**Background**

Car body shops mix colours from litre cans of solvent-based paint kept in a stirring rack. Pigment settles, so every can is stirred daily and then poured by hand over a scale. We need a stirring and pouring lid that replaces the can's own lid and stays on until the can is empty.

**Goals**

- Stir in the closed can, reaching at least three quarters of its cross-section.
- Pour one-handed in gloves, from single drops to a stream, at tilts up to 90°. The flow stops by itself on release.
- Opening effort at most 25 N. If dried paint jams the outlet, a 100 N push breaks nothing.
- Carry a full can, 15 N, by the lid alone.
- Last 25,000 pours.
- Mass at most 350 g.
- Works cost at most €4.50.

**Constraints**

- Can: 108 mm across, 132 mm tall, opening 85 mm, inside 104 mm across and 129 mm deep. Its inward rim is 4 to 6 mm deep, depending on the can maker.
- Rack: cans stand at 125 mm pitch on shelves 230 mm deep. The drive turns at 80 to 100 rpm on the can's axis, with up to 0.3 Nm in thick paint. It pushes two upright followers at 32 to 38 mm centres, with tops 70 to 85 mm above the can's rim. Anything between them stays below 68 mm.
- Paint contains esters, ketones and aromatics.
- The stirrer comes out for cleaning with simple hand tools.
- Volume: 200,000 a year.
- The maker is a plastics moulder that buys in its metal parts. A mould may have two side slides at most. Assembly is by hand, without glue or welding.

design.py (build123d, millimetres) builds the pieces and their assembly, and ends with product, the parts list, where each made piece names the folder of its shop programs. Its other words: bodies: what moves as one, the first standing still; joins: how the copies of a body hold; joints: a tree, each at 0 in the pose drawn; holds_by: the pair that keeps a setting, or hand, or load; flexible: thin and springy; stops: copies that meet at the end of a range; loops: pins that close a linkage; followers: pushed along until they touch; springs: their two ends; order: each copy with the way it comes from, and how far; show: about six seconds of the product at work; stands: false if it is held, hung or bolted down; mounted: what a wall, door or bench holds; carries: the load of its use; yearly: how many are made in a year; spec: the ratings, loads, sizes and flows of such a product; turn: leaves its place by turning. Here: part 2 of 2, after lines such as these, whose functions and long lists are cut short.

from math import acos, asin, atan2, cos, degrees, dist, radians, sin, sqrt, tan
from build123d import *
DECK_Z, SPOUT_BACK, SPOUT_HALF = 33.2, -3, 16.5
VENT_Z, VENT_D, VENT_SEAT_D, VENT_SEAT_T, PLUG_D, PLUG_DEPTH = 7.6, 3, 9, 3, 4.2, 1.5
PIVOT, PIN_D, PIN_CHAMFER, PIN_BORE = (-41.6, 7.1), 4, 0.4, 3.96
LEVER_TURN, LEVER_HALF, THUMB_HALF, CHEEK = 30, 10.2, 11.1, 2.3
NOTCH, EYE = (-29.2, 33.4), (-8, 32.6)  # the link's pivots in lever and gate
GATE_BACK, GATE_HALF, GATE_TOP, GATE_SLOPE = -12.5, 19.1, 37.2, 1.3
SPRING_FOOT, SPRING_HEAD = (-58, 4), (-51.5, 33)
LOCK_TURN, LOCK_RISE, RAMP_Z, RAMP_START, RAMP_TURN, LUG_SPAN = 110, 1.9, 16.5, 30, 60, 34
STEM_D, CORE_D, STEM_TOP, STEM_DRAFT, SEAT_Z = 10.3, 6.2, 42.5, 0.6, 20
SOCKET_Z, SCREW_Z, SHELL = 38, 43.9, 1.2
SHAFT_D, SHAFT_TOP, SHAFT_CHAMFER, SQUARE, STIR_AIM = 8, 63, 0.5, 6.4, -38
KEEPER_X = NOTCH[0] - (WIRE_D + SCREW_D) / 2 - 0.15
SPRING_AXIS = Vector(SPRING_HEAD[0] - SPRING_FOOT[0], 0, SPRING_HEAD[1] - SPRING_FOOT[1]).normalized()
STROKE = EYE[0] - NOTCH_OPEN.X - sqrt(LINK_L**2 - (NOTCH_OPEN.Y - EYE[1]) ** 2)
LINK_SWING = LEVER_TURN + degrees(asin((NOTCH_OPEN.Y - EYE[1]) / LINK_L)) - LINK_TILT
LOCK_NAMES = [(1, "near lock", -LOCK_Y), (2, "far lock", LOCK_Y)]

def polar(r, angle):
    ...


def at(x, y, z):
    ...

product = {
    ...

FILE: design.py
    "pieces": {
        "Body": {"folder": "body", "material": "PA6-GF30", "finish": "#2a2528 plastic"},
        "Gasket": {"folder": "gasket", "material": "foam", "finish": "black rubber"},  # soft cross-linked closed-cell polyethylene foam, 30 kg/m3, 60 kPa at 25% squeeze
        "Vent seat": {"folder": "vent_seat", "material": "foam", "finish": "black rubber"},  # closed-cell polyethylene liner foam, 200 kg/m3
        "Shaft seal": {"folder": "shaft_seal", "material": "LDPE", "finish": "white plastic", "flexible": True},
        "Stem seal": {"folder": "stem_seal", "material": "LDPE", "finish": "white plastic", "flexible": True},
        "Vent duct": {"folder": "vent_duct", "material": "LDPE", "finish": "white plastic", "flexible": True},
        "Lock stem": {"folder": "lock_stem", "material": "zinc", "finish": "zinc"},
        "Lock knob": {"folder": "lock_knob", "material": "zinc", "finish": "zinc"},
        "Lock spring": {"folder": "lock_spring", "material": "stainless spring steel 301", "finish": "stainless steel"},
        "Lever": {"folder": "lever", "material": "acetal (POM)", "finish": "#2a2528 plastic"},
        "Pivot pin": {"folder": "pivot_pin", "material": "stainless steel 304", "finish": "stainless steel"},
        "Return spring": {"folder": "return_spring", "material": "spring steel", "finish": "blackened steel"},
        "Link": {"folder": "link", "material": "stainless spring steel 301", "finish": "stainless steel", "flexible": True},
        "Gate": {"folder": "gate", "material": "acetal (POM)", "finish": "#2a2528 plastic"},
        "Leaf spring": {"folder": "leaf_spring", "material": "stainless spring steel 301", "finish": "stainless steel", "flexible": True},
        "Shaft": {"folder": "shaft", "material": "stainless steel 304", "finish": "stainless steel"},
        "Paddle": {"folder": "paddle", "material": "PP", "finish": "#1f1a1c plastic"},
        "Fork": {"folder": "fork", "material": "acetal (POM)", "finish": "#f1ecd6 plastic"},
        "Screw": {"bought": "TAPPING 2.9x9.5"},
        "Clip": {"bought": "DIN6799 7", "material": "stainless spring steel 301", "flexible": True},
        "Fork clip": {"bought": "DIN6799 5", "material": "stainless spring steel 301", "flexible": True},
        "Washer": {"bought": "NYLON M8"},
    },
    "bodies": {
        "lid": ["Body-1"],
        "near lock": ["Lock stem-1", "Lock knob-1", "Screw-1"],
        "far lock": ["Lock stem-2", "Lock knob-2", "Screw-2"],
        "lever": ["Lever-1", "Screw-4"],
        "link": ["Link-1"],
        "gate": ["Gate-1"],
        "stirrer": ["Shaft-1", "Paddle-1", "Fork-1", "Fork clip-1", "Clip-1"],
    },
    "joins": [["Pivot pin-1", "Body-1", "press"], ["Paddle-1", "Shaft-1", "overmould"],  # each on a knurl
              *[[soft, "Body-1", "press"] for soft in ("Gasket-1", "Vent seat-1", "Vent duct-1", "Shaft seal-1", "Stem seal-1", "Stem seal-2")],  # each in its groove or cup
              ["Clip-1", "Shaft-1", "snap"], ["Fork clip-1", "Shaft-1", "snap"]],
    "joints": [
        {"name": "stir", "type": "hinge", "on": "lid", "moves": "stirrer", "at": at(0, 0, 0), "axis": [0, 0, 1]},
        {"name": "lever", "type": "hinge", "on": "lid", "moves": "lever", "at": at(PIVOT[0], 0, PIVOT[1]), "axis": [0, -1, 0], "range": [0, LEVER_TURN]},
        {"name": "link", "type": "hinge", "on": "lever", "moves": "link", "at": at(NOTCH[0], 0, NOTCH[1]), "axis": [0, 1, 0], "range": [0, LINK_SWING]},
        {"name": "gate", "type": "slide", "on": "lid", "moves": "gate", "at": at(0, 0, DECK_Z), "axis": [-1, 0, 0], "range": [0, STROKE]},
        *[{"name": name, "type": "turn-slide", "on": "lid", "moves": name, "at": at(0, y, 0), "axis": [0, 0, 1],
           "range": {"turn": [0, LOCK_TURN], "slide": [0, LOCK_RISE]}, "holds_by": [f"Lock stem-{n}", "Body-1"]} for n, name, y in LOCK_NAMES],
    ],
    "loops": [{"between": ["link", "gate"], "at": at(EYE[0], 0, EYE[1]), "axis": [0, 1, 0]}],
    # On a can the foot meets the chime early in its rise, and the lock spring then bears on the chime
    "followers": [{"joint": f"{name}.slide", "between": [f"Lock stem-{n}", "Body-1"], "toward": 1} for n, name, y in LOCK_NAMES],
    "stops": [{"joint": "gate", "at": 0, "between": ["Gate-1", "Body-1"]}, {"joint": "lever", "at": LEVER_TURN, "between": ["Lever-1", "Body-1"]},
              *[{"joint": f"{name}.turn", "at": end, "between": [f"Lock stem-{n}", "Body-1"]} for n, name, y in LOCK_NAMES for end in (0, LOCK_TURN)]],
    "springs": [{"copy": "Return spring-1", "from": ["lid", at(SPRING_FOOT[0], 0, SPRING_FOOT[1])], "to": ["lever", at(SPRING_HEAD[0], 0, SPRING_HEAD[1])]},
                *[{"copy": f"Lock spring-{n}", "from": ["lid", at(0, y, SEAT_Z)], "to": [name, at(0, y, SOCKET_Z)]} for n, name, y in LOCK_NAMES]],
    "order": [
        {"put": ["Body-1"]},
        {"put": ["Gasket-1"], "from": [0, 0, -1], "travel": 120},
        {"put": ["Shaft seal-1", "Stem seal-1", "Stem seal-2", "Vent duct-1"], "from": [0, 0, -1], "travel": 120},
        {"put": ["Vent seat-1"], "from": [0, 0, 1], "travel": 40},
        {"put": ["Lock stem-1", "Lock stem-2"], "from": [0, 0, -1], "travel": 160},
        {"put": ["Lock spring-1", "Lock spring-2"], "from": [0, 0, 1], "travel": 35},
        {"put": ["Lock knob-1", "Lock knob-2"], "from": [0, 0, 1], "travel": 25},
        {"put": ["Screw-1", "Screw-2"], "from": [0, 0, 1], "travel": 20},
        {"put": ["Return spring-1"], "from": list(SPRING_AXIS), "travel": 50},
        {"put": ["Lever-1"], "from": list(SPRING_AXIS), "travel": 50},
        {"put": ["Pivot pin-1"], "from": [0, 1, 0], "travel": 75},
        {"group": "closure", "steps": [  # the link hangs down while its legs are pinched into the eyes, then swings up beside the chocks
            {"put": ["Gate-1"]},
            {"put": ["Link-1"], "turn": {"at": at(EYE[0], 0, EYE[1]), "axis": [0, -1, 0], "angle": 90}, "from": [0, 0, -1], "travel": 15}]},
        {"put": ["@closure"], "from": [0, 0, 1], "travel": 30},
        {"put": ["Leaf spring-1"], "from": [0, 0, 1], "travel": 20},
        {"put": ["Screw-3", "Screw-4"], "from": [0, 0, 1], "travel": 25},
        {"group": "rotor", "steps": [
            {"put": ["Shaft-1"]},
            {"put": ["Paddle-1"], "from": [0, 0, -1], "travel": 100},  # moulded on, not pushed on
            {"put": ["Clip-1"], "from": [*polar(-1, STIR_AIM), 0], "travel": 20},
            {"put": ["Washer-1"], "from": [0, 0, 1], "travel": 70}]},
        {"put": ["@rotor"], "from": [0, 0, -1], "travel": 180},
        {"put": ["Fork-1"], "from": [0, 0, 1], "travel": 30},
        {"put": ["Fork clip-1"], "from": [*polar(1, STIR_AIM + 90), 0], "travel": 20},
    ],
    "show": [
        {"move": {"near lock.turn": LOCK_TURN, "far lock.turn": LOCK_TURN}, "seconds": 1.2},
        {"move": {"stir": 1080}, "seconds": 2.2, "steady": True},
        {"move": {"lever": LEVER_TURN}, "seconds": 1.4},
        {"move": {"lever": 0}, "seconds": 1},
    ],
    "carries": [{"on": ["Lock stem-1", "Lock stem-2"], "newtons": 15}],  # a full can
    "spec": {
        "size": [None, None, 205],
        "grams": 350,
        "work": [{"drive": "lever", "by": "finger", "out": "gate", "travel": 15, "newtons": 5}],
        "loads": [{"joint": "lever", "newtons": 100}, {"joint": "stir", "newton_metres": 0.3}],  # a thumb's full force; thick paint
        # Paint from the spout's room out past the gate; air from the channel in through the vent
        "flows": [{"of": "solvent paint", "bar": 0.02, "in": at(28, 0, 12), "out": at(66, 0, GATE_TOP), "open": {"lever": LEVER_TURN}, "shut": {"lever": 0}, "bore": 6},
                  {"of": "air", "bar": 0.02, "in": at(KEEPER_X + 6, 0, VENT_Z + 3), "out": at(KEEPER_X, 0, 1), "open": {"lever": LEVER_TURN}, "shut": {"lever": 0}, "bore": 2}],
    },
    "stands": False,
    "mounted": ["Body-1"],  # clamped on its can by the two locks
}
